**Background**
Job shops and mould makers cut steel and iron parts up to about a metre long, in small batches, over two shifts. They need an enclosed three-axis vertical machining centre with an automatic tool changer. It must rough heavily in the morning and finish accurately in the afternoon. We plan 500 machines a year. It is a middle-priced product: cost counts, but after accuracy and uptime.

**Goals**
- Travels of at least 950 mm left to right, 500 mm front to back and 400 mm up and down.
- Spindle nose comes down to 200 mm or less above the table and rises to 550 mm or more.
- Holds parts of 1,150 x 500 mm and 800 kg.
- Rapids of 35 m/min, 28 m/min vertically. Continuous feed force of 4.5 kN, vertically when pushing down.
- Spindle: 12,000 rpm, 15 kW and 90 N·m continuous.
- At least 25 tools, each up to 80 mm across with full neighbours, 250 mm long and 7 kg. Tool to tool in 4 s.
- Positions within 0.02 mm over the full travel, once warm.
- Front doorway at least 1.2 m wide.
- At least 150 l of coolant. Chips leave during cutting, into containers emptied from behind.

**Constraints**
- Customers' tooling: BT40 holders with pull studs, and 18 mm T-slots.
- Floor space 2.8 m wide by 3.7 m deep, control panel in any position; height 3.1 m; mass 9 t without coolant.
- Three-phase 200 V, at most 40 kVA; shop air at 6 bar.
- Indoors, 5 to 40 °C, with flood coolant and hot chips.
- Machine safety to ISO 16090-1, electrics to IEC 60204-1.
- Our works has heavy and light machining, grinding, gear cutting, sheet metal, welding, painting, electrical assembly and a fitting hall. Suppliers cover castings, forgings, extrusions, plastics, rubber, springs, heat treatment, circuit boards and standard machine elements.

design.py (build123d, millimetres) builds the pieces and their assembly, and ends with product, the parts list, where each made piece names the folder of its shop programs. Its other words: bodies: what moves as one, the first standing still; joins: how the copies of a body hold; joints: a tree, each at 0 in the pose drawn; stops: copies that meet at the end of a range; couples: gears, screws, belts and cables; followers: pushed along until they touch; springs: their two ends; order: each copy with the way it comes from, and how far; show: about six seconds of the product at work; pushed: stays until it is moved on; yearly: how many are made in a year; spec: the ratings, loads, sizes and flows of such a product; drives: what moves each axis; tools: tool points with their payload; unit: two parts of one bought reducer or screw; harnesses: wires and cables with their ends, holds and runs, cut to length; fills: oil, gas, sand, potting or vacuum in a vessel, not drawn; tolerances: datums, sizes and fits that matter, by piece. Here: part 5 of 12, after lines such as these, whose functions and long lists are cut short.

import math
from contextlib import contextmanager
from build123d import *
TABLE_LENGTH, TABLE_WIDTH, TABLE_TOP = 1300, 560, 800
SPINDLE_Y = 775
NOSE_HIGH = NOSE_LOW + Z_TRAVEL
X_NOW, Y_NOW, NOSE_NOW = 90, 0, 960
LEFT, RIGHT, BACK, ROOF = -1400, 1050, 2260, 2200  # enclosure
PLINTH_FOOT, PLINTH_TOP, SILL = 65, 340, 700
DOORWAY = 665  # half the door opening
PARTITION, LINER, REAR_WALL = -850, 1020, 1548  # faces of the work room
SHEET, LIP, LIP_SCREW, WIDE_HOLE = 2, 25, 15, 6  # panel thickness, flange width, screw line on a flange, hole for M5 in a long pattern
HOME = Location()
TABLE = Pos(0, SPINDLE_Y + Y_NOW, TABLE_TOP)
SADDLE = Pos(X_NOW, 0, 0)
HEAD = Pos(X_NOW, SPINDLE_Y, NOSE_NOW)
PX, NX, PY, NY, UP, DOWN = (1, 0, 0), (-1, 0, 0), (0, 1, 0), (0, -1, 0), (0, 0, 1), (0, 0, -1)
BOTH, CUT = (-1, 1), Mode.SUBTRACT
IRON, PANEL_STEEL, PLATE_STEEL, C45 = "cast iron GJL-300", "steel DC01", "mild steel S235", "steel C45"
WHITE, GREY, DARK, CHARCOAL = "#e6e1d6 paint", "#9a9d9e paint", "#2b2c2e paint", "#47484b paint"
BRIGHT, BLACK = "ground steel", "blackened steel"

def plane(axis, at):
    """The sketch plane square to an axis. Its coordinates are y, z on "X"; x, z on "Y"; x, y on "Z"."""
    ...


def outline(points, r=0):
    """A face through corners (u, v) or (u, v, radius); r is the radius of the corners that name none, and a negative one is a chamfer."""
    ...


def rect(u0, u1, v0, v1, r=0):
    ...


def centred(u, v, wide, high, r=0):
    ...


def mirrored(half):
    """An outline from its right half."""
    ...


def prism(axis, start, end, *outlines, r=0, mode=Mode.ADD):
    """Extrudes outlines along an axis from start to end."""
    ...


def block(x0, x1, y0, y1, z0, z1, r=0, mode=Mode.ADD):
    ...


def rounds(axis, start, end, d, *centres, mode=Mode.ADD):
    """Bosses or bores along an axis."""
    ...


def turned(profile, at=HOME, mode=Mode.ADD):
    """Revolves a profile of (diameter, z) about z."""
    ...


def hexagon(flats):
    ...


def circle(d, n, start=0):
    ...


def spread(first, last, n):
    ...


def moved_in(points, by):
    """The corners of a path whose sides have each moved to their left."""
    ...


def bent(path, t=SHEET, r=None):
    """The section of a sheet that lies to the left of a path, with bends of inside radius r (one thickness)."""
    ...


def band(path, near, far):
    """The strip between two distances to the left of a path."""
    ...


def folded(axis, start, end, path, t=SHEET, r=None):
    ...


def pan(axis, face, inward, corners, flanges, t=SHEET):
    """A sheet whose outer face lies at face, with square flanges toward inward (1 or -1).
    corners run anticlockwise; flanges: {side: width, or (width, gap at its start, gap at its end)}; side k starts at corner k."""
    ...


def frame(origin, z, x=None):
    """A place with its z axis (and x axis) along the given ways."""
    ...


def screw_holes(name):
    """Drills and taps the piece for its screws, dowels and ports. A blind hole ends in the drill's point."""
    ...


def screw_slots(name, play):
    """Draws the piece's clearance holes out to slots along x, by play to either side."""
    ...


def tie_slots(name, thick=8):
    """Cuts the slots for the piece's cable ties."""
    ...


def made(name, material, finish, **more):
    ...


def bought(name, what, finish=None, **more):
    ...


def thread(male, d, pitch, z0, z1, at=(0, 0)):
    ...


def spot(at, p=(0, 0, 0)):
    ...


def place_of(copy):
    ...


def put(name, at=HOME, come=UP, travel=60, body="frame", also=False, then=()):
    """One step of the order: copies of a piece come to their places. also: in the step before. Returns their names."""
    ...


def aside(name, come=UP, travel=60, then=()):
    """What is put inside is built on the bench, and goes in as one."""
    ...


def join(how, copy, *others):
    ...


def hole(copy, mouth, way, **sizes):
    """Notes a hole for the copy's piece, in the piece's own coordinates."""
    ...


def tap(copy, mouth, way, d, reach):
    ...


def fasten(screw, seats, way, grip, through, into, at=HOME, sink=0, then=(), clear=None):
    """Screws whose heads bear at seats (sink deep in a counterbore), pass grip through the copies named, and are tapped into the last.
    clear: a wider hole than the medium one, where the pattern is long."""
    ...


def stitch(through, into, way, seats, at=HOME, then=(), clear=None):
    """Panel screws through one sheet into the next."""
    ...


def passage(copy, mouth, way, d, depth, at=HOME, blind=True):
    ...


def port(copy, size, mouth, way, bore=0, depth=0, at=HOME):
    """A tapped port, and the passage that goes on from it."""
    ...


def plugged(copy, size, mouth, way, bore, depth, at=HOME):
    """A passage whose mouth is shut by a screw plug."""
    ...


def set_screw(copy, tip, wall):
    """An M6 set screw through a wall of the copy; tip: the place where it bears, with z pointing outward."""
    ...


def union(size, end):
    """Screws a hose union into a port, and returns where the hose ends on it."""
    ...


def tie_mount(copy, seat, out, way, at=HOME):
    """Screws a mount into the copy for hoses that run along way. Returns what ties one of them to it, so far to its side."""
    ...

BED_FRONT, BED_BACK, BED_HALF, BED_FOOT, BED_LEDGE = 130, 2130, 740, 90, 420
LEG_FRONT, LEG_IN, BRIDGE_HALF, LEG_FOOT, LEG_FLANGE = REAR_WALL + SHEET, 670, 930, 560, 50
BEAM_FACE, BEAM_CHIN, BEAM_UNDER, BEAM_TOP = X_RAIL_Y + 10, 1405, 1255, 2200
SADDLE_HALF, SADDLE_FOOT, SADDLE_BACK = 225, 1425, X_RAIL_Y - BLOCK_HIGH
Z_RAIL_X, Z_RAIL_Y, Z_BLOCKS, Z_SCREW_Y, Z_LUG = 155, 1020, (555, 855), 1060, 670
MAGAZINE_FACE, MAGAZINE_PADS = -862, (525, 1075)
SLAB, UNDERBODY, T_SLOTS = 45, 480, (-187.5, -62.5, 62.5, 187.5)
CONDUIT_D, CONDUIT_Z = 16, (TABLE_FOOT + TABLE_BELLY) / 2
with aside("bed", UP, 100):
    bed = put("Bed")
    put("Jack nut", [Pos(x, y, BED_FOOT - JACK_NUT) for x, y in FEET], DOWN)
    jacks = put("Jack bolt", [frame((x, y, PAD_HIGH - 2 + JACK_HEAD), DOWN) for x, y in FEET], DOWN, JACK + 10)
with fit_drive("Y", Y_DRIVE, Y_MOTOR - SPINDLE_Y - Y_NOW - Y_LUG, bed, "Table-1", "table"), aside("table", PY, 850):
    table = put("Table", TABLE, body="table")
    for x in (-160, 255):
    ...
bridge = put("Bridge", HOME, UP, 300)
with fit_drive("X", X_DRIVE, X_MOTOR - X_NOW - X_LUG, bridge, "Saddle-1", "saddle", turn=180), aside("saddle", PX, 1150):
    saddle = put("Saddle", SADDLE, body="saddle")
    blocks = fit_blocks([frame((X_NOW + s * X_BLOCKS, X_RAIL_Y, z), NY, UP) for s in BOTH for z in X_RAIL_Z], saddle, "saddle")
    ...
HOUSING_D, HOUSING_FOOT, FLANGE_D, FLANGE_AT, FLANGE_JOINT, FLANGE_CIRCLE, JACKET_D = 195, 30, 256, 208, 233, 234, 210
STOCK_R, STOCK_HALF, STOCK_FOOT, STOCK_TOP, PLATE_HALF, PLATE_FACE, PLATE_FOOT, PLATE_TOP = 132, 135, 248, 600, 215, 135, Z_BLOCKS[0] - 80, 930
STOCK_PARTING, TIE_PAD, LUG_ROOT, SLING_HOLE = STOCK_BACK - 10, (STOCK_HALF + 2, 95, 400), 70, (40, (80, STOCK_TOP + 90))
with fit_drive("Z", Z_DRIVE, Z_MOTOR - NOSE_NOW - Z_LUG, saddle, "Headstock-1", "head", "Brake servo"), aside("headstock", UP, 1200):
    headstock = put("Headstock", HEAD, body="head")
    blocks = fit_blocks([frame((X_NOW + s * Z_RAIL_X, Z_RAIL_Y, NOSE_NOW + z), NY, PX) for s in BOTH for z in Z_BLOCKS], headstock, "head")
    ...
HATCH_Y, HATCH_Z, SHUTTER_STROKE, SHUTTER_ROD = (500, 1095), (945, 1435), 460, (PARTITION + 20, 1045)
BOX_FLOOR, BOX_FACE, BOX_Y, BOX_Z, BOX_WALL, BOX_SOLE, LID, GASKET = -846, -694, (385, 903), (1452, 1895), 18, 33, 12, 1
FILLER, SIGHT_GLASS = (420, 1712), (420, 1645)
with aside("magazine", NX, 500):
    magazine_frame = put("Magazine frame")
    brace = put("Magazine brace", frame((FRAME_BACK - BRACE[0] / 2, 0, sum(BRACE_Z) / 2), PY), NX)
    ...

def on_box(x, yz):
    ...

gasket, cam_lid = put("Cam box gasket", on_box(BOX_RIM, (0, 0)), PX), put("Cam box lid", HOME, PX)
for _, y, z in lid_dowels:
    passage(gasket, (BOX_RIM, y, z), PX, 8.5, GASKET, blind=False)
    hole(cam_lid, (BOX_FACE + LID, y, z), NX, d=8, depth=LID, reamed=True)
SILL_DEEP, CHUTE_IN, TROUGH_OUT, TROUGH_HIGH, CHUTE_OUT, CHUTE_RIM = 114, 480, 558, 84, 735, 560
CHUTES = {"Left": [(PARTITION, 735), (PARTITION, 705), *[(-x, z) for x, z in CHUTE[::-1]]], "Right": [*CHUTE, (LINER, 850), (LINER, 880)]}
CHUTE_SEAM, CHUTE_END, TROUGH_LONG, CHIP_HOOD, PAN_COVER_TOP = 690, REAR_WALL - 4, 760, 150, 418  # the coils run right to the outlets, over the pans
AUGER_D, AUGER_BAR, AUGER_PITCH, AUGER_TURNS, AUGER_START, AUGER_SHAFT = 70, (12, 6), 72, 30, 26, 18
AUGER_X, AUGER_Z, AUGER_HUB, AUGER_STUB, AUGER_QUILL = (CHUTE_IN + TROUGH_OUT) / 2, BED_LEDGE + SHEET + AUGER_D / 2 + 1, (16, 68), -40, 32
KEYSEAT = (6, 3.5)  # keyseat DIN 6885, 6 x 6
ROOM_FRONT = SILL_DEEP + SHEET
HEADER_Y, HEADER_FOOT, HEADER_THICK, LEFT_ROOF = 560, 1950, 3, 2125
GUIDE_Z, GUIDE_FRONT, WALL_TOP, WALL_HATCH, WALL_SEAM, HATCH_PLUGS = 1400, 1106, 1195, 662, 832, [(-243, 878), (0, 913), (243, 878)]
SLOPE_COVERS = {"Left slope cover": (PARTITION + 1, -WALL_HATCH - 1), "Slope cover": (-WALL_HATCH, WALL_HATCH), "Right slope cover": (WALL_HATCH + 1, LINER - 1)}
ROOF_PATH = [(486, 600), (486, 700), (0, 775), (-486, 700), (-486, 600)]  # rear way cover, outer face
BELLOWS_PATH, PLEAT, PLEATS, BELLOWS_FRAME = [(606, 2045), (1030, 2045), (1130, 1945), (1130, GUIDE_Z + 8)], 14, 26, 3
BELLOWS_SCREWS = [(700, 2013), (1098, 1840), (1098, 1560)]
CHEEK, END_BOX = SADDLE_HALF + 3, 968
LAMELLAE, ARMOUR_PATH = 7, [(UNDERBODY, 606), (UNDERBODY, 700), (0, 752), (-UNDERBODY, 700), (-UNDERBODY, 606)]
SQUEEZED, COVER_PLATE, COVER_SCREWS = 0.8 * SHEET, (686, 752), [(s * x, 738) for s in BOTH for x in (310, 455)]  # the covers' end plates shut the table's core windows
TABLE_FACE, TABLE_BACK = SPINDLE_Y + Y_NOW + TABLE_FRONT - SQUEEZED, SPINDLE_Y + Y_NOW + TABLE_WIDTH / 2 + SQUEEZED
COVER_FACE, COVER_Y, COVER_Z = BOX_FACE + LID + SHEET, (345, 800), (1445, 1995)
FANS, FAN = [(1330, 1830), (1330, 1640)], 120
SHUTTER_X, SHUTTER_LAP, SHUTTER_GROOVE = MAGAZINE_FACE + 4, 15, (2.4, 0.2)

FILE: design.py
@made("Shutter lug", "aluminium 6061-T6", "aluminium")
def make_shutter_lug():
    with BuildPart() as p:
        block(SHUTTER_X + SHEET, SHUTTER_ROD[0] + 12, SHUTTER_ROD[1] - 18, SHUTTER_ROD[1] + 18, HATCH_Z[1] - 25, HATCH_Z[1] - 5)
        screw_holes("Shutter lug")
    return p.part


@bought("Shutter cylinder", "air cylinder 25 x 460 with block ends and reed switches", "aluminium", grams=900)
def make_shutter_cylinder():
    with BuildPart() as p:
        rounds("Z", 12, SHUTTER_STROKE + 90, 30)
        for z in (12, SHUTTER_STROKE - 20):
            block(-20, 18, -30, 30, z, z + 24)
        rounds("Z", 12, SHUTTER_STROKE + 70, 10.1, mode=CUT)
        screw_holes("Shutter cylinder")
    return p.part


@bought("Shutter rod", "air cylinder 25 x 460 with block ends and reed switches", "chrome", grams=350, threads=[thread(True, 10, 1.5, 0, -18)])
def make_shutter_rod():
    with BuildPart() as p:
        rounds("Z", -18, SHUTTER_STROKE + 70, 10)
    return p.part


@made("Partition", PANEL_STEEL, WHITE)
def make_partition():
    with BuildPart() as p:
        top, back = LEFT_ROOF - SHEET, PARTITION - SHEET
        pan("X", back, 1, [(118, 690), (REAR_WALL, 690), (REAR_WALL, BEAM_UNDER - 10), (1200, GUIDE_Z), (1200, top), (606, top), (606, 2085), (552, 2085), (552, top - 3),
                           (214, top - 3), (5, 1882), (5, 895), (118, 798)], {1: (LIP, 0, 85)})
        prism("X", back, PARTITION, [(HATCH_Y[0], HATCH_Z[0], 0), (HATCH_Y[1], HATCH_Z[0], 0), (HATCH_Y[1], HATCH_Z[1]), (BOX_Y[1] + 3, HATCH_Z[1]), (BOX_Y[1] + 3, BOX_Z[1] + 3),
                                     (BOX_Y[0] - 3, BOX_Z[1] + 3), (BOX_Y[0] - 3, BOX_Z[0] - 3), (HATCH_Y[0], BOX_Z[0] - 3)], r=5, mode=CUT)
        tie_slots("Partition")
        screw_holes("Partition")
    return p.part


@made("Hatch post", PANEL_STEEL, WHITE)
def make_hatch_post():
    with BuildPart() as p:
        front, back = HATCH_Y[0] - 70, HATCH_Y[0] - 8
        folded("Z", HATCH_Z[0] - 5, HATCH_Z[1] - 20, [(PARTITION, front), (PARTITION + 18, front), (PARTITION + 18, back), (PARTITION, back)])
    return p.part


@made("Hatch strip", "stainless steel 304", "brushed stainless steel")
def make_hatch_strip():
    with BuildPart() as p:
        front, foot, step = HATCH_Y[1] + 4, HATCH_Z[0] - 4, 1010
        prism("X", PARTITION, PARTITION + 4, [(front, foot), (front + 22, foot), (front + 22, step), (front + 38, step), (front + 38, GUIDE_Z - 10), (front, GUIDE_Z - 10)], r=2)
        screw_holes("Hatch strip")
    return p.part


@made("Hatch sill", PANEL_STEEL, WHITE)
def make_hatch_sill():
    with BuildPart() as p:
        top = HATCH_Z[0] - 5
        folded("Y", HATCH_Y[0] - 70, HATCH_Y[1] + 30, [(PARTITION + SHEET, 755), (PARTITION + SHEET, 780), (PARTITION + 18, 780), (PARTITION + 18, top), (PARTITION, top)])
        screw_holes("Hatch sill")
    return p.part


@made("Bellows end box", PANEL_STEEL, WHITE)
def make_bellows_end_box():
    with BuildPart() as p:
        pan("X", END_BOX, 1, [(920, SADDLE_FOOT), (1152, SADDLE_FOOT), (1152, 2085), (600, 2085), (600, 1850)], dict.fromkeys((1, 2, 3, 4), LINER - END_BOX))
        tie_slots("Bellows end box")
        screw_holes("Bellows end box")
    return p.part


HOSE_DROP = 582  # where the table's hoses come down the right liner
LINER_CLAMP = frame((LINER, HOSE_DROP, 1350), NX, PY)


@made("Clamp pad", PLATE_STEEL, WHITE)
def make_clamp_pad():
    with BuildPart() as p:
        prism("Z", -8, 0, centred(0, 0, 96, 40, 4))
        screw_holes("Clamp pad")
    return p.part


@made("Right liner", PANEL_STEEL, WHITE)
def make_right_liner():
    with BuildPart() as p:
        pan("X", LINER + SHEET, -1, [(10, 845), (490, 845), (490, 740), (REAR_WALL, 740), (REAR_WALL, 2090), (100, 2090), (10, 1990)], {3: (LIP, 106, 2090 - WALL_TOP + 35)})
        rounds("X", LINER, LINER + SHEET, FAN - 6, *FANS, mode=CUT)
        tie_slots("Right liner")
        screw_holes("Right liner")
    return p.part


SIDE_SEAMS, SIDE_LEVELS = (525, 865, 1530), (780, 1400, 1705, 1905)


def side_screws(inset=22):
    """y and z of the screws that hold each panel of the right side on the liner's standoffs."""
    (y0, y1, y2), (z0, z1, z2, z3) = SIDE_SEAMS, SIDE_LEVELS
    front, middle = y0 - 80, (y1 + y2) / 2
    return {"Right top side": [(front, z3 + inset), (front, z2 + inset), (y1 - inset, z2 + inset)],
            "Filter panel": [(y1 + inset, z3 - inset), (y1 + inset, z1 + inset), (middle, z1 + inset)],
            "Right middle side": [(y0 + inset, z2 - inset), (y1 - inset, z2 - inset), (y1 + inset, z1 - inset), (middle, z1 - inset)],
            "Right lower side": [(y, z0 - inset) for y in (y0 + inset, y1 + inset, middle, y2 - inset)]}


CLINCH_HOLE = 7


def clinched(sheet, d, high):
    """A standoff whose shank is pressed into the sheet."""
    turned([(0, 0.2 - sheet), (CLINCH_HOLE + 0.04, 0.2 - sheet, -0.3), (CLINCH_HOLE + 0.04, 0), (d, 0), (d, high), (0, high)])


@bought("Wall standoff", "blind self-clinching standoff M5 x 26", "zinc steel", material=PLATE_STEEL, grams=14)
def make_wall_standoff():
    with BuildPart() as p:
        clinched(SHEET, 10, RIGHT - LINER - 2 * SHEET)
        screw_holes("Wall standoff")
    return p.part


@made("Front liner", PANEL_STEEL, WHITE)
def make_front_liner():
    with BuildPart() as p:
        prism("Y", SILL_DEEP, ROOM_FRONT, [(-CHUTE_OUT - 20, BED_LEDGE - 12), (CHUTE_OUT + 20, BED_LEDGE - 12), (LINER, 660), (LINER, 880), (DOORWAY + 10, 880), (DOORWAY + 10, SILL - 2), (UNDERBODY + 10, SILL - 2),
                                           (0, 754), (-UNDERBODY - 10, SILL - 2), (PARTITION, SILL - 2), (PARTITION, 660)], r=3)
        rounds("Y", SILL_DEEP, ROOM_FRONT, 40, *[(s * AUGER_X, AUGER_Z) for s in BOTH], mode=CUT)
        screw_holes("Front liner")
    return p.part


@made("Rear wall", PANEL_STEEL, WHITE)
def make_rear_wall():
    with BuildPart() as p:
        over = BED_LEDGE + TROUGH_HIGH + 2  # the wall closes the ends of the chutes, but for the troughs
        arch = mirrored([(492, over), (492, 630), (512, 630), (512, 795)])  # the way cover's end plate goes in here, behind the wiper plates
        foot = [(TROUGH_OUT + 1, over), (TROUGH_OUT + 1, 455), (CHUTE_OUT + 15, 520), (CHUTE_OUT + 15, CHUTE_RIM)]
        prism("Y", REAR_WALL, LEG_FRONT, [(PARTITION - SHEET, CHUTE_RIM), *[(-x, z) for x, z in foot[::-1]], *arch[::-1], *foot, (LINER + SHEET, CHUTE_RIM), (LINER + SHEET, WALL_TOP + 20),
                                          (PARTITION - SHEET, WALL_TOP + 20)])
        prism("Y", REAR_WALL, LEG_FRONT, rect(-635, 635, 860, 1120, 10), mode=CUT)
        screw_holes("Rear wall")
    return p.part


@made("Rear wall hatch", PANEL_STEEL, WHITE)
def make_rear_wall_hatch():
    with BuildPart() as p:
        prism("Y", REAR_WALL - SHEET, REAR_WALL, rect(-WALL_HATCH, WALL_HATCH, WALL_SEAM, 1148, 3))
        screw_holes("Rear wall hatch")
    return p.part


@made("Wiper plate", PANEL_STEEL, WHITE)
def make_wiper_plate():
    with BuildPart() as p:
        foot, eave, (_, ridge) = moved_in(ROOF_PATH, [-6] * 4)[:3]
        prism("Y", -SHEET / 2, SHEET / 2, [foot, (WALL_HATCH, foot[1]), (WALL_HATCH, WALL_SEAM - 1), (0.5, WALL_SEAM - 1), (0.5, ridge), eave], r=2)
        screw_holes("Wiper plate")
    return p.part


@bought("Hatch plug", "blind grommet for hole 8", "black rubber", material="rubber NBR")
def make_hatch_plug():
    return grommet(0, 8, SHEET)


def chute_sheet(name, start, end):
    with BuildPart() as p:
        folded("Y", start, end, CHUTES[name.split()[0]])
        screw_holes(name)
    return p.part


@made("Left front chute", PANEL_STEEL, WHITE)
def make_left_front_chute():
    return chute_sheet("Left front chute", ROOM_FRONT, CHUTE_SEAM)


@made("Right front chute", PANEL_STEEL, WHITE)
def make_right_front_chute():
    return chute_sheet("Right front chute", ROOM_FRONT, CHUTE_SEAM)


@made("Left chute", PANEL_STEEL, WHITE)
def make_left_chute():
    return chute_sheet("Left chute", CHUTE_SEAM, CHUTE_END)


@made("Right chute", PANEL_STEEL, WHITE)
def make_right_chute():
    return chute_sheet("Right chute", CHUTE_SEAM, CHUTE_END)


@made("Chute strap", PANEL_STEEL, WHITE)
def make_chute_strap():  # it runs along the step of both chutes of a side
    with BuildPart() as p:
        prism("X", -SHEET / 2, SHEET / 2, rect(ROOM_FRONT + 5, CHUTE_END - 15, -9, 9, 2))
        screw_holes("Chute strap")
    return p.part


def chute_seal(slope):
    """It is stuck over the rear edge of a chute's slope, and its bulb presses on the rear wall."""
    with BuildPart() as p:
        prism("Y", CHUTE_END - 10, REAR_WALL + 0.5, band(slope, -2, SHEET + 2))
        prism("Y", CHUTE_END - 10, CHUTE_END, bent(slope), mode=CUT)
        prism("Y", CHUTE_END - 10, LEG_FRONT, rect(-TROUGH_OUT - 2, TROUGH_OUT + 2, 0, SILL), rect(LEFT, PARTITION + 3, 0, ROOF), rect(LINER - 3, RIGHT, 0, ROOF), mode=CUT)
        prism("Y", REAR_WALL - SHEET + 0.5, LEG_FRONT, rect(LEFT, PARTITION + LIP, 690, ROOF), rect(LINER - LIP, RIGHT, 845, ROOF), mode=CUT)
    return p.part


@bought("Left chute seal", "edge seal with bulb and adhesive channel for 2 mm sheet, 400 long", "black rubber", material="rubber NBR", grams=35)
def make_left_chute_seal():
    return chute_seal(CHUTES["Left"][1:5])


@bought("Right chute seal", "edge seal with bulb and adhesive channel for 2 mm sheet, 620 long", "black rubber", material="rubber NBR", grams=55)
def make_right_chute_seal():
    return chute_seal(CHUTES["Right"][-5:-1])


@made("Chip hood", PANEL_STEEL, DARK)
def make_chip_hood():  # a fixed guard that opens only downward, into the pan
    with BuildPart() as p:
        half, top = (TROUGH_OUT - CHUTE_IN) / 2 + SHEET, TROUGH_HIGH + 2 * SHEET
        pan("Z", top, -1, rect(-half, half, 0, CHIP_HOOD), dict.fromkeys((1, 2, 3), BED_LEDGE + top - PAN_COVER_TOP))
        screw_holes("Chip hood")
    return p.part


@made("Chip trough", PANEL_STEEL, WHITE)
def make_chip_trough():
    with BuildPart() as p:
        half = (TROUGH_OUT - CHUTE_IN) / 2
        folded("Y", 0, TROUGH_LONG, [(-half, TROUGH_HIGH), (-half, 0), (half, 0), (half, TROUGH_HIGH)])
        screw_holes("Chip trough")
    return p.part


@made("Chip coil", PLATE_STEEL, "steel")
def make_chip_coil():
    with BuildPart() as p:
        wide, thick = AUGER_BAR
        turn = Edge.make_helix(AUGER_PITCH, AUGER_PITCH, (AUGER_D - wide) / 2, (0, 0, AUGER_START))
        flight = Solid.sweep(Plane(turn @ 0, PX, PY) * outline(centred(0, 0, wide, thick)), turn, is_frenet=True)
        add([Pos(0, 0, k * AUGER_PITCH) * flight for k in range(AUGER_TURNS)], clean=False)
    return p.part


@made("Coil hub", PLATE_STEEL, "steel")
def make_coil_hub():
    with BuildPart() as p:
        stub, hub, (z0, z1) = AUGER_SHAFT - 0.03, AUGER_D - 2 * AUGER_BAR[0], AUGER_HUB
        turned([(0, AUGER_STUB), (stub, AUGER_STUB, -1), (stub, z0), (hub, z0, -0.5), (hub, z1, -0.5), (0, z1)])
        prism("X", AUGER_SHAFT / 2 - KEYSEAT[1], AUGER_SHAFT, mirrored([(KEYSEAT[0] / 2, AUGER_STUB), (KEYSEAT[0] / 2, 0, KEYSEAT[0] / 2)]), mode=CUT)
    return p.part


@bought("Coil motor", "right-angle gearmotor 200 V 100 W, 60 to 1, sealed hollow shaft with key", "grey paint", grams=5600)
def make_coil_motor():  # with the coil drawn back, it slides out sideways behind the apron
    with BuildPart() as p:
        prism("Z", -90, 0, centred(0, 0, 100, 100, 10))
        rounds("Z", 0, SHEET, 39.8)
        rounds("Y", 50, 205, 86, (0, -46))
        block(40, 76, 110, 180, -76, -16, r=4)  # terminal box
        rounds("Z", -60, SHEET, AUGER_QUILL + 0.1, mode=CUT)
        screw_holes("Coil motor")
    return p.part


@bought("Coil motor shaft", "right-angle gearmotor 200 V 100 W, 60 to 1, sealed hollow shaft with key", BRIGHT, grams=160)
def make_coil_motor_shaft():
    with BuildPart() as p:
        rounds("Z", -59.9, AUGER_HUB[0], AUGER_QUILL)
        rounds("Z", AUGER_STUB - 5, AUGER_HUB[0], AUGER_SHAFT, mode=CUT)
        block(AUGER_SHAFT / 2 - 3.3, AUGER_SHAFT / 2 + 2, -3, 3, AUGER_STUB + 2, -4)
        screw_holes("Coil motor shaft")
    return p.part


@made("Bellows guide", "stainless steel 304", "brushed stainless steel")
def make_bellows_guide():
    with BuildPart() as p:
        folded("X", PARTITION + 1, LINER - 1, [(GUIDE_FRONT, GUIDE_Z + 18), (GUIDE_FRONT, GUIDE_Z), (BEAM_FACE, GUIDE_Z), (BEAM_FACE, GUIDE_Z + 65)])
        screw_holes("Bellows guide")
    return p.part


def slope_cover(name):
    with BuildPart() as p:
        folded("X", *SLOPE_COVERS[name], [(GUIDE_FRONT + 6, GUIDE_Z - SHEET), (GUIDE_FRONT + 44, GUIDE_Z - SHEET), (REAR_WALL - SHEET, WALL_TOP), (REAR_WALL - SHEET, WALL_TOP - 32)])
        prism("Y", REAR_WALL - 10, REAR_WALL + 10, *[centred(x, WALL_TOP - 32, 50, 40) for x in (PARTITION, LINER)], mode=CUT)  # corner notches
        screw_holes(name)
    return p.part


@made("Left slope cover", PANEL_STEEL, WHITE)
def make_left_slope_cover():
    return slope_cover("Left slope cover")


@made("Slope cover", PANEL_STEEL, WHITE)
def make_slope_cover():
    return slope_cover("Slope cover")


@made("Right slope cover", PANEL_STEEL, WHITE)
def make_right_slope_cover():
    return slope_cover("Right slope cover")


@made("Rear way cover", "stainless steel 304", "brushed stainless steel")
def make_rear_way_cover():
    with BuildPart() as p:
        folded("Y", 4, REAR_WALL - SPINDLE_Y + 28, ROOF_PATH)
    return p.part


@made("Way cover end", "stainless steel 304", "brushed stainless steel")
def make_way_cover_end():
    with BuildPart() as p:
        (foot, top), half, ridge = COVER_PLATE, ROOF_PATH[0][0] + SHEET, ROOF_PATH[2][1] + SHEET
        prism("Y", 0, 4, mirrored([(half, foot), (half, top), (160, top), (0, ridge)]), r=SHEET)
        prism("Y", 0, 4, rect(-140, 140, 660, 697, 10), mode=CUT)  # passes over the Y motor's bracket
        screw_holes("Way cover end")
    return p.part


@made("Table gasket", "rubber NBR", "black rubber")
def make_table_gasket():
    with BuildPart() as p:
        prism("Y", 0, SHEET, rect(2 - UNDERBODY, UNDERBODY - 2, *COVER_PLATE, 3))
        prism("Y", 0, SHEET, rect(-140, 140, 660, 697, 10), mode=CUT)
        screw_holes("Table gasket")
    return p.part


@bought("Way wiper", "steel-backed way wiper, made to outline", "black rubber", grams=600)
def make_way_wiper():
    with BuildPart() as p:
        prism("Y", REAR_WALL - SHEET - 6, REAR_WALL - SHEET, band(ROOF_PATH, -0.1, -26))
        screw_holes("Way wiper")
    return p.part


@bought("Front way bellows", "armoured way bellows with stainless lamellae, 110 to 690 long", "brushed stainless steel", grams=9000)
def make_front_way_bellows():
    with BuildPart() as p:
        long = TABLE_FACE - ROOM_FRONT
        for k in range(LAMELLAE):
            prism("Y", long * k / LAMELLAE, long * (k + 1) / LAMELLAE, band(ARMOUR_PATH, 1.5 * (LAMELLAE - 1 - k), 12))
        prism("Y", 0, 12, band(ARMOUR_PATH, 0, 34))
        prism("Y", long - BELLOWS_FRAME, long, band(ARMOUR_PATH, 0, 34), rect(-UNDERBODY, UNDERBODY, *COVER_PLATE))
        screw_holes("Front way bellows")
        screw_slots("Front way bellows", 1.5)  # at the table's end
    return p.part


def x_bellows(name, start, end):
    with BuildPart() as p:
        folds = spread(start + BELLOWS_FRAME, end - BELLOWS_FRAME, 2 * PLEATS + 1)
        loft([plane("X", x) * outline(band(BELLOWS_PATH, (-1) ** k * PLEAT - 1, (-1) ** k * PLEAT + 1)) for k, x in enumerate(folds)], ruled=True)
        for x in (start, end - BELLOWS_FRAME):
            prism("X", x, x + BELLOWS_FRAME, band([*BELLOWS_PATH[:-1], (BELLOWS_PATH[-1][0], SADDLE_FOOT)], -42, PLEAT + 2))
        screw_holes(name)
    return p.part


@bought("Left bellows", "pleated way bellows with roof, left, 90 to 1160 long", "#1d1e20 plastic", grams=4500)
def make_left_bellows():
    return x_bellows("Left bellows", PARTITION, X_NOW - CHEEK)


@bought("Right bellows", "pleated way bellows with roof, right, 90 to 1280 long", "#1d1e20 plastic", grams=5000)
def make_right_bellows():
    return x_bellows("Right bellows", X_NOW + CHEEK, END_BOX)


@made("Saddle cheek", PANEL_STEEL, DARK)
def make_saddle_cheek():
    with BuildPart() as p:
        prism("X", 0, CHEEK - SADDLE_HALF, [(915, SADDLE_FOOT), (1150, SADDLE_FOOT), (1150, 2085), (608, 2085), (608, 1995), (850, 1995), (915, 1930)], r=5)
        screw_holes("Saddle cheek")
    return p.part


@made("Changer cover", PANEL_STEEL, WHITE)
def make_changer_cover():
    with BuildPart() as p:
        deep = COVER_FACE - PARTITION - 1
        pan("X", COVER_FACE, -1, rect(*COVER_Y, *COVER_Z), {0: (deep, 0, 80), 3: deep})
        rounds("X", COVER_FACE - SHEET, COVER_FACE, 34, FILLER, SIGHT_GLASS, mode=CUT)
        screw_holes("Changer cover")
    return p.part


@made("Changer cover corner", PANEL_STEEL, WHITE)
def make_changer_cover_corner():
    with BuildPart() as p:
        folded("Z", COVER_Z[0], COVER_Z[0] + 135, [(COVER_FACE, COVER_Y[0] + 105), (COVER_FACE, COVER_Y[0]), (COVER_FACE - 70, COVER_Y[0])])
        screw_holes("Changer cover corner")
    return p.part


@bought("Oil filler", "oil filler plug M24 with hexagon cap", "black plastic", grams=40, threads=[thread(True, 24, 3, 0, -14)])
def make_oil_filler():
    with BuildPart() as p:
        turned([(0, -14), (24, -14), (24, 0), (72, 0), (72, 4), (0, 4)])
        prism("Z", 4, 11, hexagon(55), r=4)
    return p.part


@bought("Sight glass", "oil sight glass M24", "brass", grams=30, threads=[thread(True, 24, 3, 0, -10)])
def make_sight_glass():
    with BuildPart() as p:
        turned([(0, -10), (24, -10), (24, 0), (30, 0), (30, 2), (0, 2)])
    return p.part


@bought("Fan", "fan 120 x 25, 24 V 4 W", "black plastic", grams=180)
def make_fan():
    with BuildPart() as p:
        prism("Z", 0, 25, centred(0, 0, FAN, FAN, 6))
        turned(rect(50, FAN - 6, 0, 25), mode=CUT)
        prism("Z", 20, 25, centred(0, 0, FAN - 2, 5), centred(0, 0, 5, FAN - 2))
        screw_holes("Fan")
    return p.part


@bought("Work light", "LED machine light 24 V 20 W, IP67", "white plastic", grams=700)
def make_work_light():
    with BuildPart() as p:
        prism("Z", 0, 3, centred(0, 0, 440, 60, 5))
        prism("X", -195, 195, mirrored([(30, 3), (30, 45, 25)]))
        screw_holes("Work light")
    return p.part


@bought("Tool setter", "tool length touch setter 24 V with air blast", BRIGHT, grams=1800)
def make_tool_setter():
    with BuildPart() as p:
        prism("Z", 0, 22, centred(0, 0, 110, 80, 8))
        turned([(0, 22), (56, 22), (56, 75), (42, 75), (42, 140), (24, 148), (24, 160), (0, 160)])
        rounds("Z", 22, 165, 6, (-30, 28))
        rounds("X", 0, 32, 24, (0, 55))
        screw_holes("Tool setter")
    return p.part


@bought("T-nut", "T-slot nut DIN 508, 18, M10", BLACK, grams=70)
def make_t_nut():
    with BuildPart() as p:
        prism("X", -14, 14, mirrored([(14, -30), (14, -20), (8.8, -20), (8.8, -10)]))
        screw_holes("T-nut")
    return p.part


CABLE_ARM, CABLE_ARM_Y = [(TABLE_LENGTH / 2 + x, z) for x, z in ((5, -SLAB), (5, -4), (105, -4), (195, 175), (310, 175))], (210, 280)
CABLE_CLAMP = (CABLE_ARM[-1][0] - 45, sum(CABLE_ARM_Y) / 2, CABLE_ARM[-1][1] + 5)


@made("Table cable arm", PLATE_STEEL, "zinc steel")
def make_table_cable_arm():
    with BuildPart() as p:
        folded("Y", *CABLE_ARM_Y, CABLE_ARM, 5)
        screw_holes("Table cable arm")
    return p.part


@made("Cable arm web", PLATE_STEEL, "zinc steel")
def make_cable_arm_web():
    with BuildPart() as p:
        (x0, z0), (x1, z1), (x2, _) = CABLE_ARM[2:]
        foot = (x0 + (x1 - x0) / 10, z0 + (z1 - z0) / 10)
        prism("Y", CABLE_ARM_Y[0], CABLE_ARM_Y[0] + 3, [foot, (foot[0] + 8, foot[1]), (x2 - 10, z1 - 8), (x2 - 10, z1), (x1, z1, 5)])
    return p.part


@bought("Hose clamp", "twin hose clamp 16 with cover plate", "black plastic", grams=120)
def make_hose_clamp():
    with BuildPart() as p:
        block(-45, 45, -15, 15, 0, 36, r=2)
        rounds("Y", -15, 15, CONDUIT_D, (-16, 18), (16, 18), mode=CUT)
        screw_holes("Hose clamp")
    return p.part


# ======================================================================== Head covers and nozzles (from the spindle nose)
HOOD_X, HOOD_FRONT, HOOD_FOOT, HOOD_TOP, HOOD_WING = (-143, 197), -160, 203, 1156, 222
ARM_RELIEF = rect(-HOOD_WING - 10, -178, 0, 460, 5)  # where the left wing passes the parked changer arm
CROWN_TOP, CROWN_RIGHT = 2746 - NOSE_HIGH, 410
NOZZLE_X, NOZZLE_Y, MANIFOLD, INLET_AT, INLET_D, INLET_HIGH = 160, spread(-120, 0, 5), 26, (165, -72), 32, 16
MANIFOLD_PLAN = rect(NOZZLE_X - 15, NOZZLE_X + 25, NOZZLE_Y[0] - 25, NOZZLE_Y[-1] + 45, 2)
MAST_X, MAST_THICK, MAST_FOOT, SHELF_Z, SHELF_BACK, BLOCK_Z = 150, 4, 770, 1285, 85, (780, 900)
MAST_FACE, BOOSTER_AT, TERMINAL_BOX = MAST_X + MAST_THICK, (-14, PLATE_FACE, 800), (-138, -38, 810, 940)
# Hoses and cables keep their lanes from the rear to the head
HOSES = {"Coolant": (87, "black braided PVC coolant", 22, 16), "Cooling oil feed": (65, "blue PU oil", 12, 8), "Cooling oil return": (48, "black PU oil", 12, 8),
         "Head air": (32, "blue PU air", 10, 6.5), "Spindle oil": (19, "white nylon oil", 6, 4), "Head way oil": (8, "white nylon oil", 6, 4),
         "Saddle way oil": (-22, "white nylon oil", 6, 4), "Table way oil": (-33, "white nylon oil", 6, 4), "Setter air": (-44, "blue PU air", 6, 4)}  # lane, kind, diameter, bore
CABLE_LANES = {"Spindle motor": 130, "Spindle encoder": 107, "Head signals": -4.5, "Z encoder": -34, "Z motor": -50}
LOOP_X, MAST_Y = 256, 15  # lane 0 in the Z loop and on the mast
NOZZLE_LINKS, LINK, LINK_BEND = 9, 16, 9
BUTTON_BOX = (HOOD_X[1] + 48, -90, 345)  # middle of its face


@made("Head cover", PANEL_STEEL, CHARCOAL)
def make_head_cover():
    with BuildPart() as p:
        wing = PLATE_FACE - SHEET
        folded("Z", HOOD_FOOT, HOOD_TOP, [(-HOOD_WING, wing), (HOOD_X[0], wing), (HOOD_X[0], HOOD_FRONT), (HOOD_X[1], HOOD_FRONT), (HOOD_X[1], wing), (HOOD_WING, wing)])
        prism("Y", HOOD_FRONT, HOOD_FRONT + SHEET, rect(-58, 138, 260, 425, 8), mode=CUT)
        prism("Y", wing, PLATE_FACE, ARM_RELIEF, mode=CUT)
        screw_holes("Head cover")
    return p.part


@made("Head cover floor", PANEL_STEEL, CHARCOAL)
def make_head_cover_floor():
    with BuildPart() as p:
        pan("Z", HOOD_FOOT, 1, rect(HOOD_X[0] + SHEET, HOOD_X[1] - SHEET, HOOD_FRONT + SHEET, PLATE_FACE - 6), {0: 22, 1: 22, 3: 22})
        prism("Z", HOOD_FOOT, HOOD_FOOT + SHEET, mirrored([(HOUSING_D / 2 + 1, -HOUSING_D / 2 - 1, HOUSING_D / 2), (HOUSING_D / 2 + 1, PLATE_FACE)]), mode=CUT)
        rounds("Z", HOOD_FOOT, HOOD_FOOT + SHEET, INLET_D + 1, INLET_AT, mode=CUT)
        screw_holes("Head cover floor")
    return p.part


@made("Head apron", PANEL_STEEL, DARK)
def make_head_apron():  # covers the Z ways as the head rises
    with BuildPart() as p:
        prism("Y", PLATE_FACE, PLATE_FACE + SHEET, [(max(x, ARM_RELIEF[1][0]), z) for x, z in mirrored([(HOOD_WING, 15), (HOOD_WING, 470), (STOCK_HALF + 3, 470), (STOCK_HALF + 3, STOCK_FOOT - 3)])], r=3)
        screw_holes("Head apron")
    return p.part


@made("Head hatch", PANEL_STEEL, CHARCOAL)
def make_head_hatch():
    with BuildPart() as p:
        prism("Y", HOOD_FRONT - SHEET, HOOD_FRONT, rect(-80, 160, 238, 447, 3))
        screw_holes("Head hatch")
    return p.part


@made("Head crown", PANEL_STEEL, CHARCOAL)
def make_head_crown():
    with BuildPart() as p:
        deep = CROWN_TOP - HOOD_TOP + 15  # it overhangs to the right, where the hoses drop to the saddle
        pan("Z", CROWN_TOP, -1, rect(HOOD_X[0] - SHEET, CROWN_RIGHT, HOOD_FRONT - SHEET, PLATE_FACE - 8), {0: deep, 1: deep, 3: deep})
        screw_holes("Head crown")
    return p.part


@bought("Head button box", "push-button station IP67: tool change, clamp, unclamp", CHARCOAL, grams=1100)
def make_head_button_box():
    with BuildPart() as p:
        prism("Y", 0, 150, [(-48, -100), (48, -100), (48, 100), (-48, 150)], r=3)
        screw_holes("Head button box")
    return p.part


@bought("Head buttons", "push-button station IP67: tool change, clamp, unclamp", "#2b2c2e plastic", grams=100)
def make_head_buttons():
    with BuildPart() as p:
        prism("Y", -2, 0, centred(0, 0, 70, 160, 3))
        rounds("Y", -12, -2, 28, (0, -47), (0, 0), (0, 47))
        rounds("Y", -3.5, -2, 6, *[(i * 29, j * 74) for i in BOTH for j in BOTH])
    return p.part


@made("Nozzle manifold", "aluminium 6061-T6", "aluminium")
def make_nozzle_manifold():
    with BuildPart() as p:
        prism("Z", HOOD_FOOT - MANIFOLD, HOOD_FOOT, MANIFOLD_PLAN)
        rounds("Z", HOOD_FOOT, HOOD_FOOT + INLET_HIGH, INLET_D, INLET_AT)
        screw_holes("Nozzle manifold")
    return p.part


@made("Head mast", PLATE_STEEL, DARK)
def make_head_mast():
    with BuildPart() as p:
        top, right = SHELF_Z + MAST_THICK, CROWN_RIGHT - 3
        folded("Y", -138, 60, [(right, top), (MAST_X, top), (MAST_X, MAST_FOOT)], MAST_THICK)
        folded("Z", MAST_FOOT, SHELF_Z - 85, [(HOOD_X[1] - 4, PLATE_FACE), (MAST_X, PLATE_FACE), (MAST_X, 60)], MAST_THICK)
        folded("X", LOOP_X - 25, right, [(SHELF_BACK + 52, top - 52), (SHELF_BACK, top), (60, top)], MAST_THICK)
        prism("X", MAST_X, MAST_FACE, rect(-18, 45, BLOCK_Z[0] + 30, BLOCK_Z[1] - 20, 8), rect(-160, -94, MAST_FOOT - 20, SHELF_Z - 215, 15), mode=CUT)
        tie_slots("Head mast")
        screw_holes("Head mast")
    return p.part


@bought("Service block", "valve island 24 V with two 3/2 valves, purge regulator and three oil-air mixers", "aluminium", grams=1700)
def make_service_block():
    with BuildPart() as p:
        block(MAST_FACE, MAST_FACE + 24, -25, 110, *BLOCK_Z, r=2)
        prism("X", MAST_FACE + 24, MAST_FACE + 38, *[centred(y, sum(BLOCK_Z) / 2, 20, 90, 2) for y in spread(-10, 95, 5)])
        screw_holes("Service block")
    return p.part


@bought("Spindle terminal box", "terminal box IP65 with glands: four terminals 35 mm2, and two for the thermistor", "aluminium", grams=1100)
def make_spindle_terminal_box():
    with BuildPart() as p:
        prism("X", MAST_X - 80, MAST_X, rect(*TERMINAL_BOX, 5))
        screw_holes("Spindle terminal box")
    return p.part


@bought("Unclamp booster", "air-oil booster 6 to 50 bar, 80 ml, with valve 24 V", "aluminium", grams=4500)
def make_unclamp_booster():
    with BuildPart() as p:
        prism("Y", -6, 0, rect(-58, 58, 0, 120, 4))
        for z in (0, 140):
            block(-42, 42, -90, -6, z, z + 22, r=8)
        rounds("Z", 0, 162, 8, *[(i * 34, j * 34 - 48) for i in BOTH for j in BOTH])  # tie rods
        turned([(0, 22), (82, 22), (82, 140), (50, 140), (50, 275), (30, 275), (30, 282), (56, 282), (56, 335, 6), (0, 335)], Pos(0, -48, 0))  # air barrel, oil barrel, reservoir
        block(-30, 30, -118, -90, 140, 162, r=2)  # valve
        screw_holes("Unclamp booster")
    return p.part


def nozzle_link(k):
    """Where the k-th link of a nozzle hose begins: the hose hangs down and curls toward -x."""
    at = Pos(0, 0, -28) * Rot(180, 0, 0)
    for j in range(k):
        at = at * Pos(0, 0, LINK) * Rot(0, -LINK_BEND * (j > 2), 0)
    return at


@bought("Nozzle valve", "segmented coolant hose with valve and nozzle", "#ee7a1e plastic", grams=12, threads=[thread(True, 12, 1.75, 0, 8)])
def make_nozzle_valve():
    with BuildPart() as p:
        turned([(6, -28), (16, -28), (20, -24), (20, -8), (17, -6), (17, 0), (12, 0), (12, 8), (6, 8)])
        block(8, 24, -2, 2, -26, -6)
    return p.part


@bought("Nozzle hose", "segmented coolant hose with valve and nozzle", "#2a66b0 plastic", grams=25)
def make_nozzle_hose():
    with BuildPart() as p:
        for k in range(NOZZLE_LINKS):
            last = k == NOZZLE_LINKS - 1
            turned([(6.4, 0), (17, 0), (19, 6), (12, LINK), *([] if last else [(11, LINK + 3)]), (6, LINK + 3 * (not last))], nozzle_link(k))
    return p.part


@bought("Nozzle tip", "segmented coolant hose with valve and nozzle", "#ee7a1e plastic", grams=4)
def make_nozzle_tip():
    with BuildPart() as p:
        turned([(6, LINK), (17, LINK), (18, LINK + 8), (9, LINK + 26), (6, LINK + 26)], nozzle_link(NOZZLE_LINKS - 1))
    return p.part


def shutter_guide(y, turn, way, then=()):
    at = Pos(MAGAZINE_FACE + 5, y, 955) * Rot(turn, 0, 0)
    fasten("Cap screw M5x16", [(-0.5, 10, z) for z in spread(-440, 440, 3)], NX, 4.5, put("Shutter guide", at, way, 12, then=then), magazine_frame, at, 5.5)


shutter_guide(HATCH_Y[1] + SHUTTER_LAP, 0, PX)
shutter = put("Shutter", HOME, DOWN, 80, "shutter", then=[(0, -10, 0), (15, 0, 0)])
shutter_guide(HATCH_Y[0] - SHUTTER_LAP, 180, NY, [(20, 0, 0)])
rear_wall = put("Rear wall", HOME, NY, 400, then=[(0, 0, 185)])
rear_gasket = put("Table gasket", Pos(0, TABLE_BACK - SQUEEZED, 0), PY, 20, "table")
with aside("rear way cover", PY, 1100):
    table_back = Pos(0, TABLE_BACK, 0)
    way_cover = put("Rear way cover", table_back, body="table")
    way_cover_end = put("Way cover end", table_back, NY, body="table")
    join("weld", way_cover, way_cover_end)
for seats in ([(s * 76, 738) for s in BOTH], COVER_SCREWS):  # under the cover's roof, and over it
    fasten("Cap screw M6x16", [(x, 4, z) for x, z in seats], NY, 4 + SQUEEZED, [way_cover_end, rear_gasket], table, table_back)
with aside("partition", PX, 175):
    partition = put("Partition")
    join("weld", partition, put("Hatch sill", HOME, PX), put("Hatch post", HOME, PX))
    fasten("Button screw M5x6", [(PARTITION + SHEET, y, 765) for y in spread(HATCH_Y[0] + 20, HATCH_Y[1] - 20, 3)], NX, SHEET, "Hatch sill-1", partition)
    join("glue", partition, put("Hatch wiper", Pos(PARTITION, sum(HATCH_Y) / 2, HATCH_Z[0]), UP, 4.5, then=[(-30, 0, 0)]))
    fasten("Button screw M5x6", [(PARTITION + 4, HATCH_Y[1] + 15, z) for z in (955, 1040, 1200, 1360)], NX, 4, put("Hatch strip", HOME, PX), partition)
    rod_at = Pos(*SHUTTER_ROD, HATCH_Z[1] - 5)
    shutter_cylinder = put("Shutter cylinder", rod_at, PX)
    put("Shutter rod", rod_at, body="shutter", also=True)
    stitch(partition, shutter_cylinder, PX, [(-20 - SHEET, s * 22, z) for s in BOTH for z in (24, SHUTTER_STROKE - 8)], rod_at)
fasten("Button screw M6x12", [(PARTITION + 13, REAR_WALL - SHEET, z) for z in (790, 960, 1100)], PY, 2 * SHEET, [partition, rear_wall], bridge)
fasten("Button screw M6x12", [(s * 790, REAR_WALL, z) for s in BOTH for z in (830, 1130)], PY, SHEET, rear_wall, bridge)
wall_hatch = put("Rear wall hatch", HOME, NY)
stitch(wall_hatch, rear_wall, PY, [(x, REAR_WALL - SHEET, z) for x in spread(-645, 645, 5) for z in (845, 1135)])
for x, z in HATCH_PLUGS:
    passage(wall_hatch, (x, REAR_WALL - SHEET, z), PY, 8, SHEET, blind=False)
    join("snap", wall_hatch, put("Hatch plug", frame((x, REAR_WALL - SHEET, z), PY), NY, 15))
wiper_plates = put("Wiper plate", [Pos(0, REAR_WALL - SHEET / 2, 0) * Rot(0, 0, turn) for turn in (180, 0)], NY, then=[(0, 0, 200)])
way_wiper = put("Way wiper", HOME, NY, then=[(0, 0, 200)])
for s, wiper_plate in zip(BOTH, wiper_plates):
    stitch(wiper_plate, rear_wall, PY, [*[(s * x, REAR_WALL - SHEET, WALL_SEAM - 13) for x in spread(15, 645, 4)], (s * 645, REAR_WALL - SHEET, 615)])
    fasten("Button screw M5x10", [(s * x, REAR_WALL - SHEET - 6, z) for x, z in ((60, 783), (300, 746), (503, 650))], PY, 6, way_wiper, wiper_plate, then=[(0, 0, 150)])
lug = put("Shutter lug", HOME, DOWN, 120, "shutter")
tap(lug, spot(rod_at), DOWN, 10, 20)

fasten("Button screw M5x10", [(SHUTTER_X, SHUTTER_ROD[1] + s * 11, HATCH_Z[1] - 15) for s in BOTH], PX, SHEET, shutter, lug, then=[(0, 0, -150)])
guide = put("Bellows guide", HOME, PX, 1900)
fasten("Button screw M6x12", [(x, BEAM_FACE - SHEET, GUIDE_Z + 40) for x in spread(-780, 900, 8)], PY, SHEET, guide, bridge)
for (name, (x0, x1)), n in zip(SLOPE_COVERS.items(), (1, 3, 1)):
    slope = put(name, HOME, PX, 1900)
    stitch(slope, guide, UP, [(x, GUIDE_FRONT + 22, GUIDE_Z - SHEET) for x in spread(x0, x1, 2 * n + 1)[1::2]])
    on_wall = [(x, REAR_WALL - SHEET, WALL_TOP - 20) for x in spread(x0 + 38, min(x1, BRIDGE_HALF) - 38, n + 1)]
    if name == "Slope cover":
        stitch(slope, rear_wall, PY, on_wall)
    else:
        fasten("Button screw M6x12", on_wall, PY, 2 * SHEET, [slope, rear_wall], bridge)
with aside("cable arm", PX, 20):
    cable_arm = put("Table cable arm", TABLE, body="table")
    join("weld", cable_arm, put("Cable arm web", TABLE, NY, body="table"))
    at = TABLE * Pos(*CABLE_CLAMP)
    fasten("Cap screw M6x45", [(s * 36, 0, 36) for s in BOTH], DOWN, 36, put("Hose clamp", at, body="table"), cable_arm, at)
fasten("Cap screw M8x20", [(CABLE_ARM[0][0], y, -30) for y in (228, 262)], NX, 5, cable_arm, table, TABLE)
with aside("right liner", PX):
    liner, end_box = put("Right liner"), put("Bellows end box", HOME, NX)
    clamp_pad = put("Clamp pad", LINER_CLAMP * Pos(0, 0, -SHEET), PX)
    wall_standoffs = {name: put("Wall standoff", [frame((LINER + SHEET, *yz), PX) for yz in seats], PX, 20) for name, seats in side_screws().items()}
    join("weld", liner, end_box, clamp_pad)
    for standoff in sum(wall_standoffs.values(), []):
        hole(liner, spot(place_of(standoff)), NX, d=CLINCH_HOLE, depth=SHEET)
        join("press", liner, standoff)
stitch(liner, rear_wall, PY, [(LINER - 13, REAR_WALL - SHEET, z) for z in (920, 1020, 1120)])
for y, z in FANS:
    at = frame((LINER, y, z), NX)
    fasten("Button screw M4x30", [(u, v, 25) for u, v in circle(105 * math.sqrt(2), 4, 45)], DOWN, 25, put("Fan", at, NX, 20), liner, at)
changer_cover = put("Changer cover", HOME, PX, 180)
fasten("Button screw M5x10", [(COVER_FACE, y, z) for y in (480, 770) for z in (1480, 1865)], NX, SHEET, changer_cover, cam_lid)
corner = put("Changer cover corner", HOME, (1, -1, 0), 30)
stitch(corner, changer_cover, PY, [(COVER_FACE - 58, COVER_Y[0] - SHEET, 1510)])
stitch(corner, changer_cover, NX, [(COVER_FACE + SHEET, COVER_Y[0] + 25, 1510)])
for name, x, yz in (("Oil filler", COVER_FACE, FILLER), ("Sight glass", COVER_FACE - SHEET, SIGHT_GLASS)):
    tap(cam_lid, (BOX_FACE + LID, *yz), NX, 24, LID)
    put(name, on_box(x, yz), PX, 20)

head_apron = put("Head apron", HEAD, DOWN, 150, "head", then=[(0, 50, 0), (500, 0, 0)])
cheeks = []
for s, x in ((-1, -CHEEK), (1, SADDLE_HALF)):
    cheeks.append(put("Saddle cheek", SADDLE * Pos(x, 0, 0), (s, 0, 0), body="saddle"))
    fasten("Button screw M6x12", [(s * CHEEK, Z_RAIL_Y + 25, z) for z in (1500, 1730, 1940)], (-s, 0, 0), CHEEK - SADDLE_HALF, cheeks[-1], saddle, SADDLE)
for name, s, cheek, wall, x in (("Left bellows", -1, cheeks[0], partition, PARTITION), ("Right bellows", 1, cheeks[1], end_box, END_BOX)):
    bellows = put(name, HOME, UP, 800, "saddle")
    fasten("Button screw M5x6", [(X_NOW + s * (CHEEK + BELLOWS_FRAME), *yz) for yz in BELLOWS_SCREWS], (-s, 0, 0), BELLOWS_FRAME, bellows, cheek)
    fasten("Button screw M5x6", [(x - s * BELLOWS_FRAME, *yz) for yz in BELLOWS_SCREWS], (s, 0, 0), BELLOWS_FRAME, bellows, wall, then=[(-250 * s, 0, 0)])
mast = put("Head mast", HEAD, NY, 30, "head", then=[(0, 0, 600)])
fasten("Cap screw M8x20", [(MAST_X + 27, PLATE_FACE - MAST_THICK, z) for z in (MAST_FOOT + 20, PLATE_TOP - 20)], PY, MAST_THICK, mast, headstock, HEAD)
service = put("Service block", HEAD, PX, 30, "head")
fasten("Button screw M6x12", [(MAST_X, -10, BLOCK_Z[0] + 12), (MAST_X, 60, BLOCK_Z[1] - 12)], PX, MAST_THICK, mast, service, HEAD)
terminal_box = put("Spindle terminal box", HEAD, NY, 110, "head")
fasten("Button screw M6x12", [(MAST_FACE, -55, z) for z in (TERMINAL_BOX[2] + 15, TERMINAL_BOX[3] - 15)], NX, MAST_THICK, mast, terminal_box, HEAD)
BOOSTER = HEAD * Pos(*BOOSTER_AT)
booster = put("Unclamp booster", BOOSTER, UP, 400, "head")
fasten("Cap screw M6x16", [(s * 50, -6, 60 + s * 40) for s in BOTH], PY, 6, booster, headstock, BOOSTER)
nose_hold = tie_mount(headstock, TIE_PAD, PX, DOWN, HEAD)
with aside("head cover", NY, 350):
    head_cover = put("Head cover", HEAD, body="head")
    stitch(put("Head hatch", HEAD, NY, body="head"), head_cover, PY, [(x, HOOD_FRONT - SHEET, z) for x in (-69, 149) for z in (249, 436)], HEAD)
    button_box = put("Head button box", HEAD * Pos(*BUTTON_BOX), PX, body="head")
    put("Head buttons", HEAD * Pos(*BUTTON_BOX), body="head", also=True)
    stitch(head_cover, button_box, PX, [(HOOD_X[1] - SHEET, BUTTON_BOX[1] + y, BUTTON_BOX[2] + z) for y in (25, 125) for z in (-75, 110)], HEAD)
fasten("Button screw M6x12", [(x, PLATE_FACE - SHEET, z) for x in (-200, 208) for z in (490, 760)], PY, SHEET, head_cover, headstock, HEAD)
stitch(head_cover, head_apron, PY, [(x, PLATE_FACE - SHEET, z) for x in (-162, 208) for z in (225, 420)], HEAD, then=[(0, -40, 0)])
with aside("head floor", DOWN, 60):
    head_floor = put("Head cover floor", HEAD, body="head")
    manifold = put("Nozzle manifold", HEAD, DOWN, body="head")
    fasten("Button screw M6x12", [(NOZZLE_X + 16, y, HOOD_FOOT + SHEET) for y in (NOZZLE_Y[0] - 15, NOZZLE_Y[-1] + 30)], DOWN, SHEET, head_floor, manifold, HEAD)
    plugged(manifold, "M12", (NOZZLE_X, NOZZLE_Y[0] - 25, HOOD_FOOT - 10), PY, 10, NOZZLE_Y[-1] - NOZZLE_Y[0] + 30, HEAD)
    coolant_inlet = union("G1/2", port(manifold, "G1/2", (*INLET_AT, HOOD_FOOT + INLET_HIGH), DOWN, 14, INLET_HIGH + 11, HEAD))
    for y in NOZZLE_Y:
        at = HEAD * Pos(NOZZLE_X, y, HOOD_FOOT - MANIFOLD) * Rot(0, 0, math.degrees(math.atan2(y, NOZZLE_X)))
        tap(manifold, spot(at), UP, 12, 7)
        put("Nozzle valve", at, DOWN, 12, "head")
        put("Nozzle hose", at, body="head", also=True)
        put("Nozzle tip", at, body="head", also=True)
for x, way in zip(HOOD_X, (PX, NX)):
    stitch(head_cover, head_floor, way, [(x, y, HOOD_FOOT + 13) for y in (-135, 110)], HEAD)
crown = put("Head crown", HEAD, body="head")
stitch(crown, head_cover, PY, [(x, HOOD_FRONT - SHEET, HOOD_TOP - 7.5) for x in (-110, 165)], HEAD)
stitch(crown, head_cover, PX, [(HOOD_X[0] - SHEET, y, HOOD_TOP - 7.5) for y in (-130, 100)], HEAD)
front_gasket = put("Table gasket", Pos(0, TABLE_FACE + SQUEEZED - SHEET, 0), NY, 30, "table")
armour = put("Front way bellows", Pos(0, ROOM_FRONT, 0), NY, 500)
fasten("Cap screw M6x16", [(x, TABLE_FACE - BELLOWS_FRAME, z) for x, z in COVER_SCREWS], PY, BELLOWS_FRAME + SQUEEZED, [armour, front_gasket], table)
AUGERS = {f"{side} coil": frame((s * AUGER_X, SILL_DEEP, AUGER_Z), PY, NX) for side, s in zip(("left", "right"), BOTH)}
with aside("tub", NY, 2300):  # one watertight weldment from the sill to the outlets
    front_liner, fronts, chutes, troughs, quills = put("Front liner"), [], [], [], []
    for side, s, (body, at) in zip(CHUTES, BOTH, AUGERS.items()):
        fronts.append(put(f"{side} front chute", HOME, PY))
        chutes.append(put(f"{side} chute", HOME, PY))
        troughs.append(put("Chip trough", Pos(s * AUGER_X, CHUTE_END, BED_LEDGE), PY))
        join("weld", fronts[-1], front_liner)
        join("weld", chutes[-1], fronts[-1], troughs[-1])
        join("glue", chutes[-1], put(f"{side} chute seal", HOME, PY, 20))
        on_step = Pos(s * (CHUTE_OUT - 1.5 * SHEET), 0, CHUTE_RIM - 12)
        chute_strap = put("Chute strap", on_step, (-s, 0, 0))
        for chute, ys in ((fronts[-1], (360, 660)), (chutes[-1], (960, 1260))):
            fasten("Button screw M5x6", [(-s * SHEET / 2, y, 0) for y in ys], (s, 0, 0), SHEET, chute_strap, chute, on_step)
        motor = put("Coil motor", at, NY)
        quills.append(put("Coil motor shaft", at, body=body, also=True))
        fasten("Button screw M6x12", [(u, v, SHEET) for u, v in circle(80, 4, 45)], DOWN, SHEET, front_liner, motor, at)
OVER_SILL = [(0, 0, 300), (0, -REAR_WALL, 0)]
for s, sheets, trough, (wall, x, z) in zip(BOTH, zip(fronts, chutes), troughs, ((partition, PARTITION + SHEET, 723), (liner, LINER - SHEET, 868))):
    fasten("Button screw M6x12", [(26, 520, SHEET)], DOWN, SHEET, trough, bed, place_of(trough))
    for chute, on_bed, on_wall in zip(sheets, ([230], [830, 1430]), ([180], [1180, 1440])):
        fasten("Button screw M6x12", [(s * (AUGER_X + 26), y, BED_LEDGE + SHEET) for y in on_bed], DOWN, SHEET, chute, bed, then=[(0, 0, 200), (s * 200, 0, 0), *OVER_SILL])
        fasten("Button screw M5x6", [(x, y, z) for y in on_wall], (s, 0, 0), SHEET, chute, wall, then=[(-s * 100, 0, 0), *OVER_SILL])
        join("glue", chute, wall)  # the laps and screws of the tub are bedded in polyurethane sealant
for quill, (body, at) in zip(quills, AUGERS.items()):
    with aside(body, PY, 2300):
        join("weld", put("Coil hub", at, body=body), put("Chip coil", at, PY, body=body))
    set_screw(quill, at * frame((0, AUGER_SHAFT / 2, 9), PY), (AUGER_QUILL - AUGER_SHAFT) / 2)
stitch(front_liner, armour, PY, [(s * x, SILL_DEEP, z) for s in BOTH for x, z in ((457, 640), (80, 720))], clear=WIDE_HOLE)
setter_at = TABLE * Pos(-500, T_SLOTS[-1], 0)
t_nuts = [put("T-nut", setter_at * Pos(s * 42, 0, 0), NX, 220, "table") for s in (1, -1)]
setter = put("Tool setter", setter_at, body="table")
for s, t_nut in zip((1, -1), t_nuts):
    fasten("Cap screw M10x50", [(s * 42, 0, 22)], DOWN, 32, setter, t_nut, setter_at)
# ======================================================================== Enclosure
# Sections of the front (y, z of the outer face), from the roof down.
LEFT_FRONT = [(HEADER_Y, LEFT_ROOF), (210, LEFT_ROOF), (0, 1885), (0, 885), (110, 790), (110, SILL + SHEET)]
POST_FRONT = [(HEADER_Y, ROOF), (185, ROOF), (-80, 1920), (-80, 880), (0, 812), (0, SILL)]
DOOR_BACK, DOOR_FOOT, DOOR_HEM = HEADER_Y - 20, SILL + 21, SILL + 3
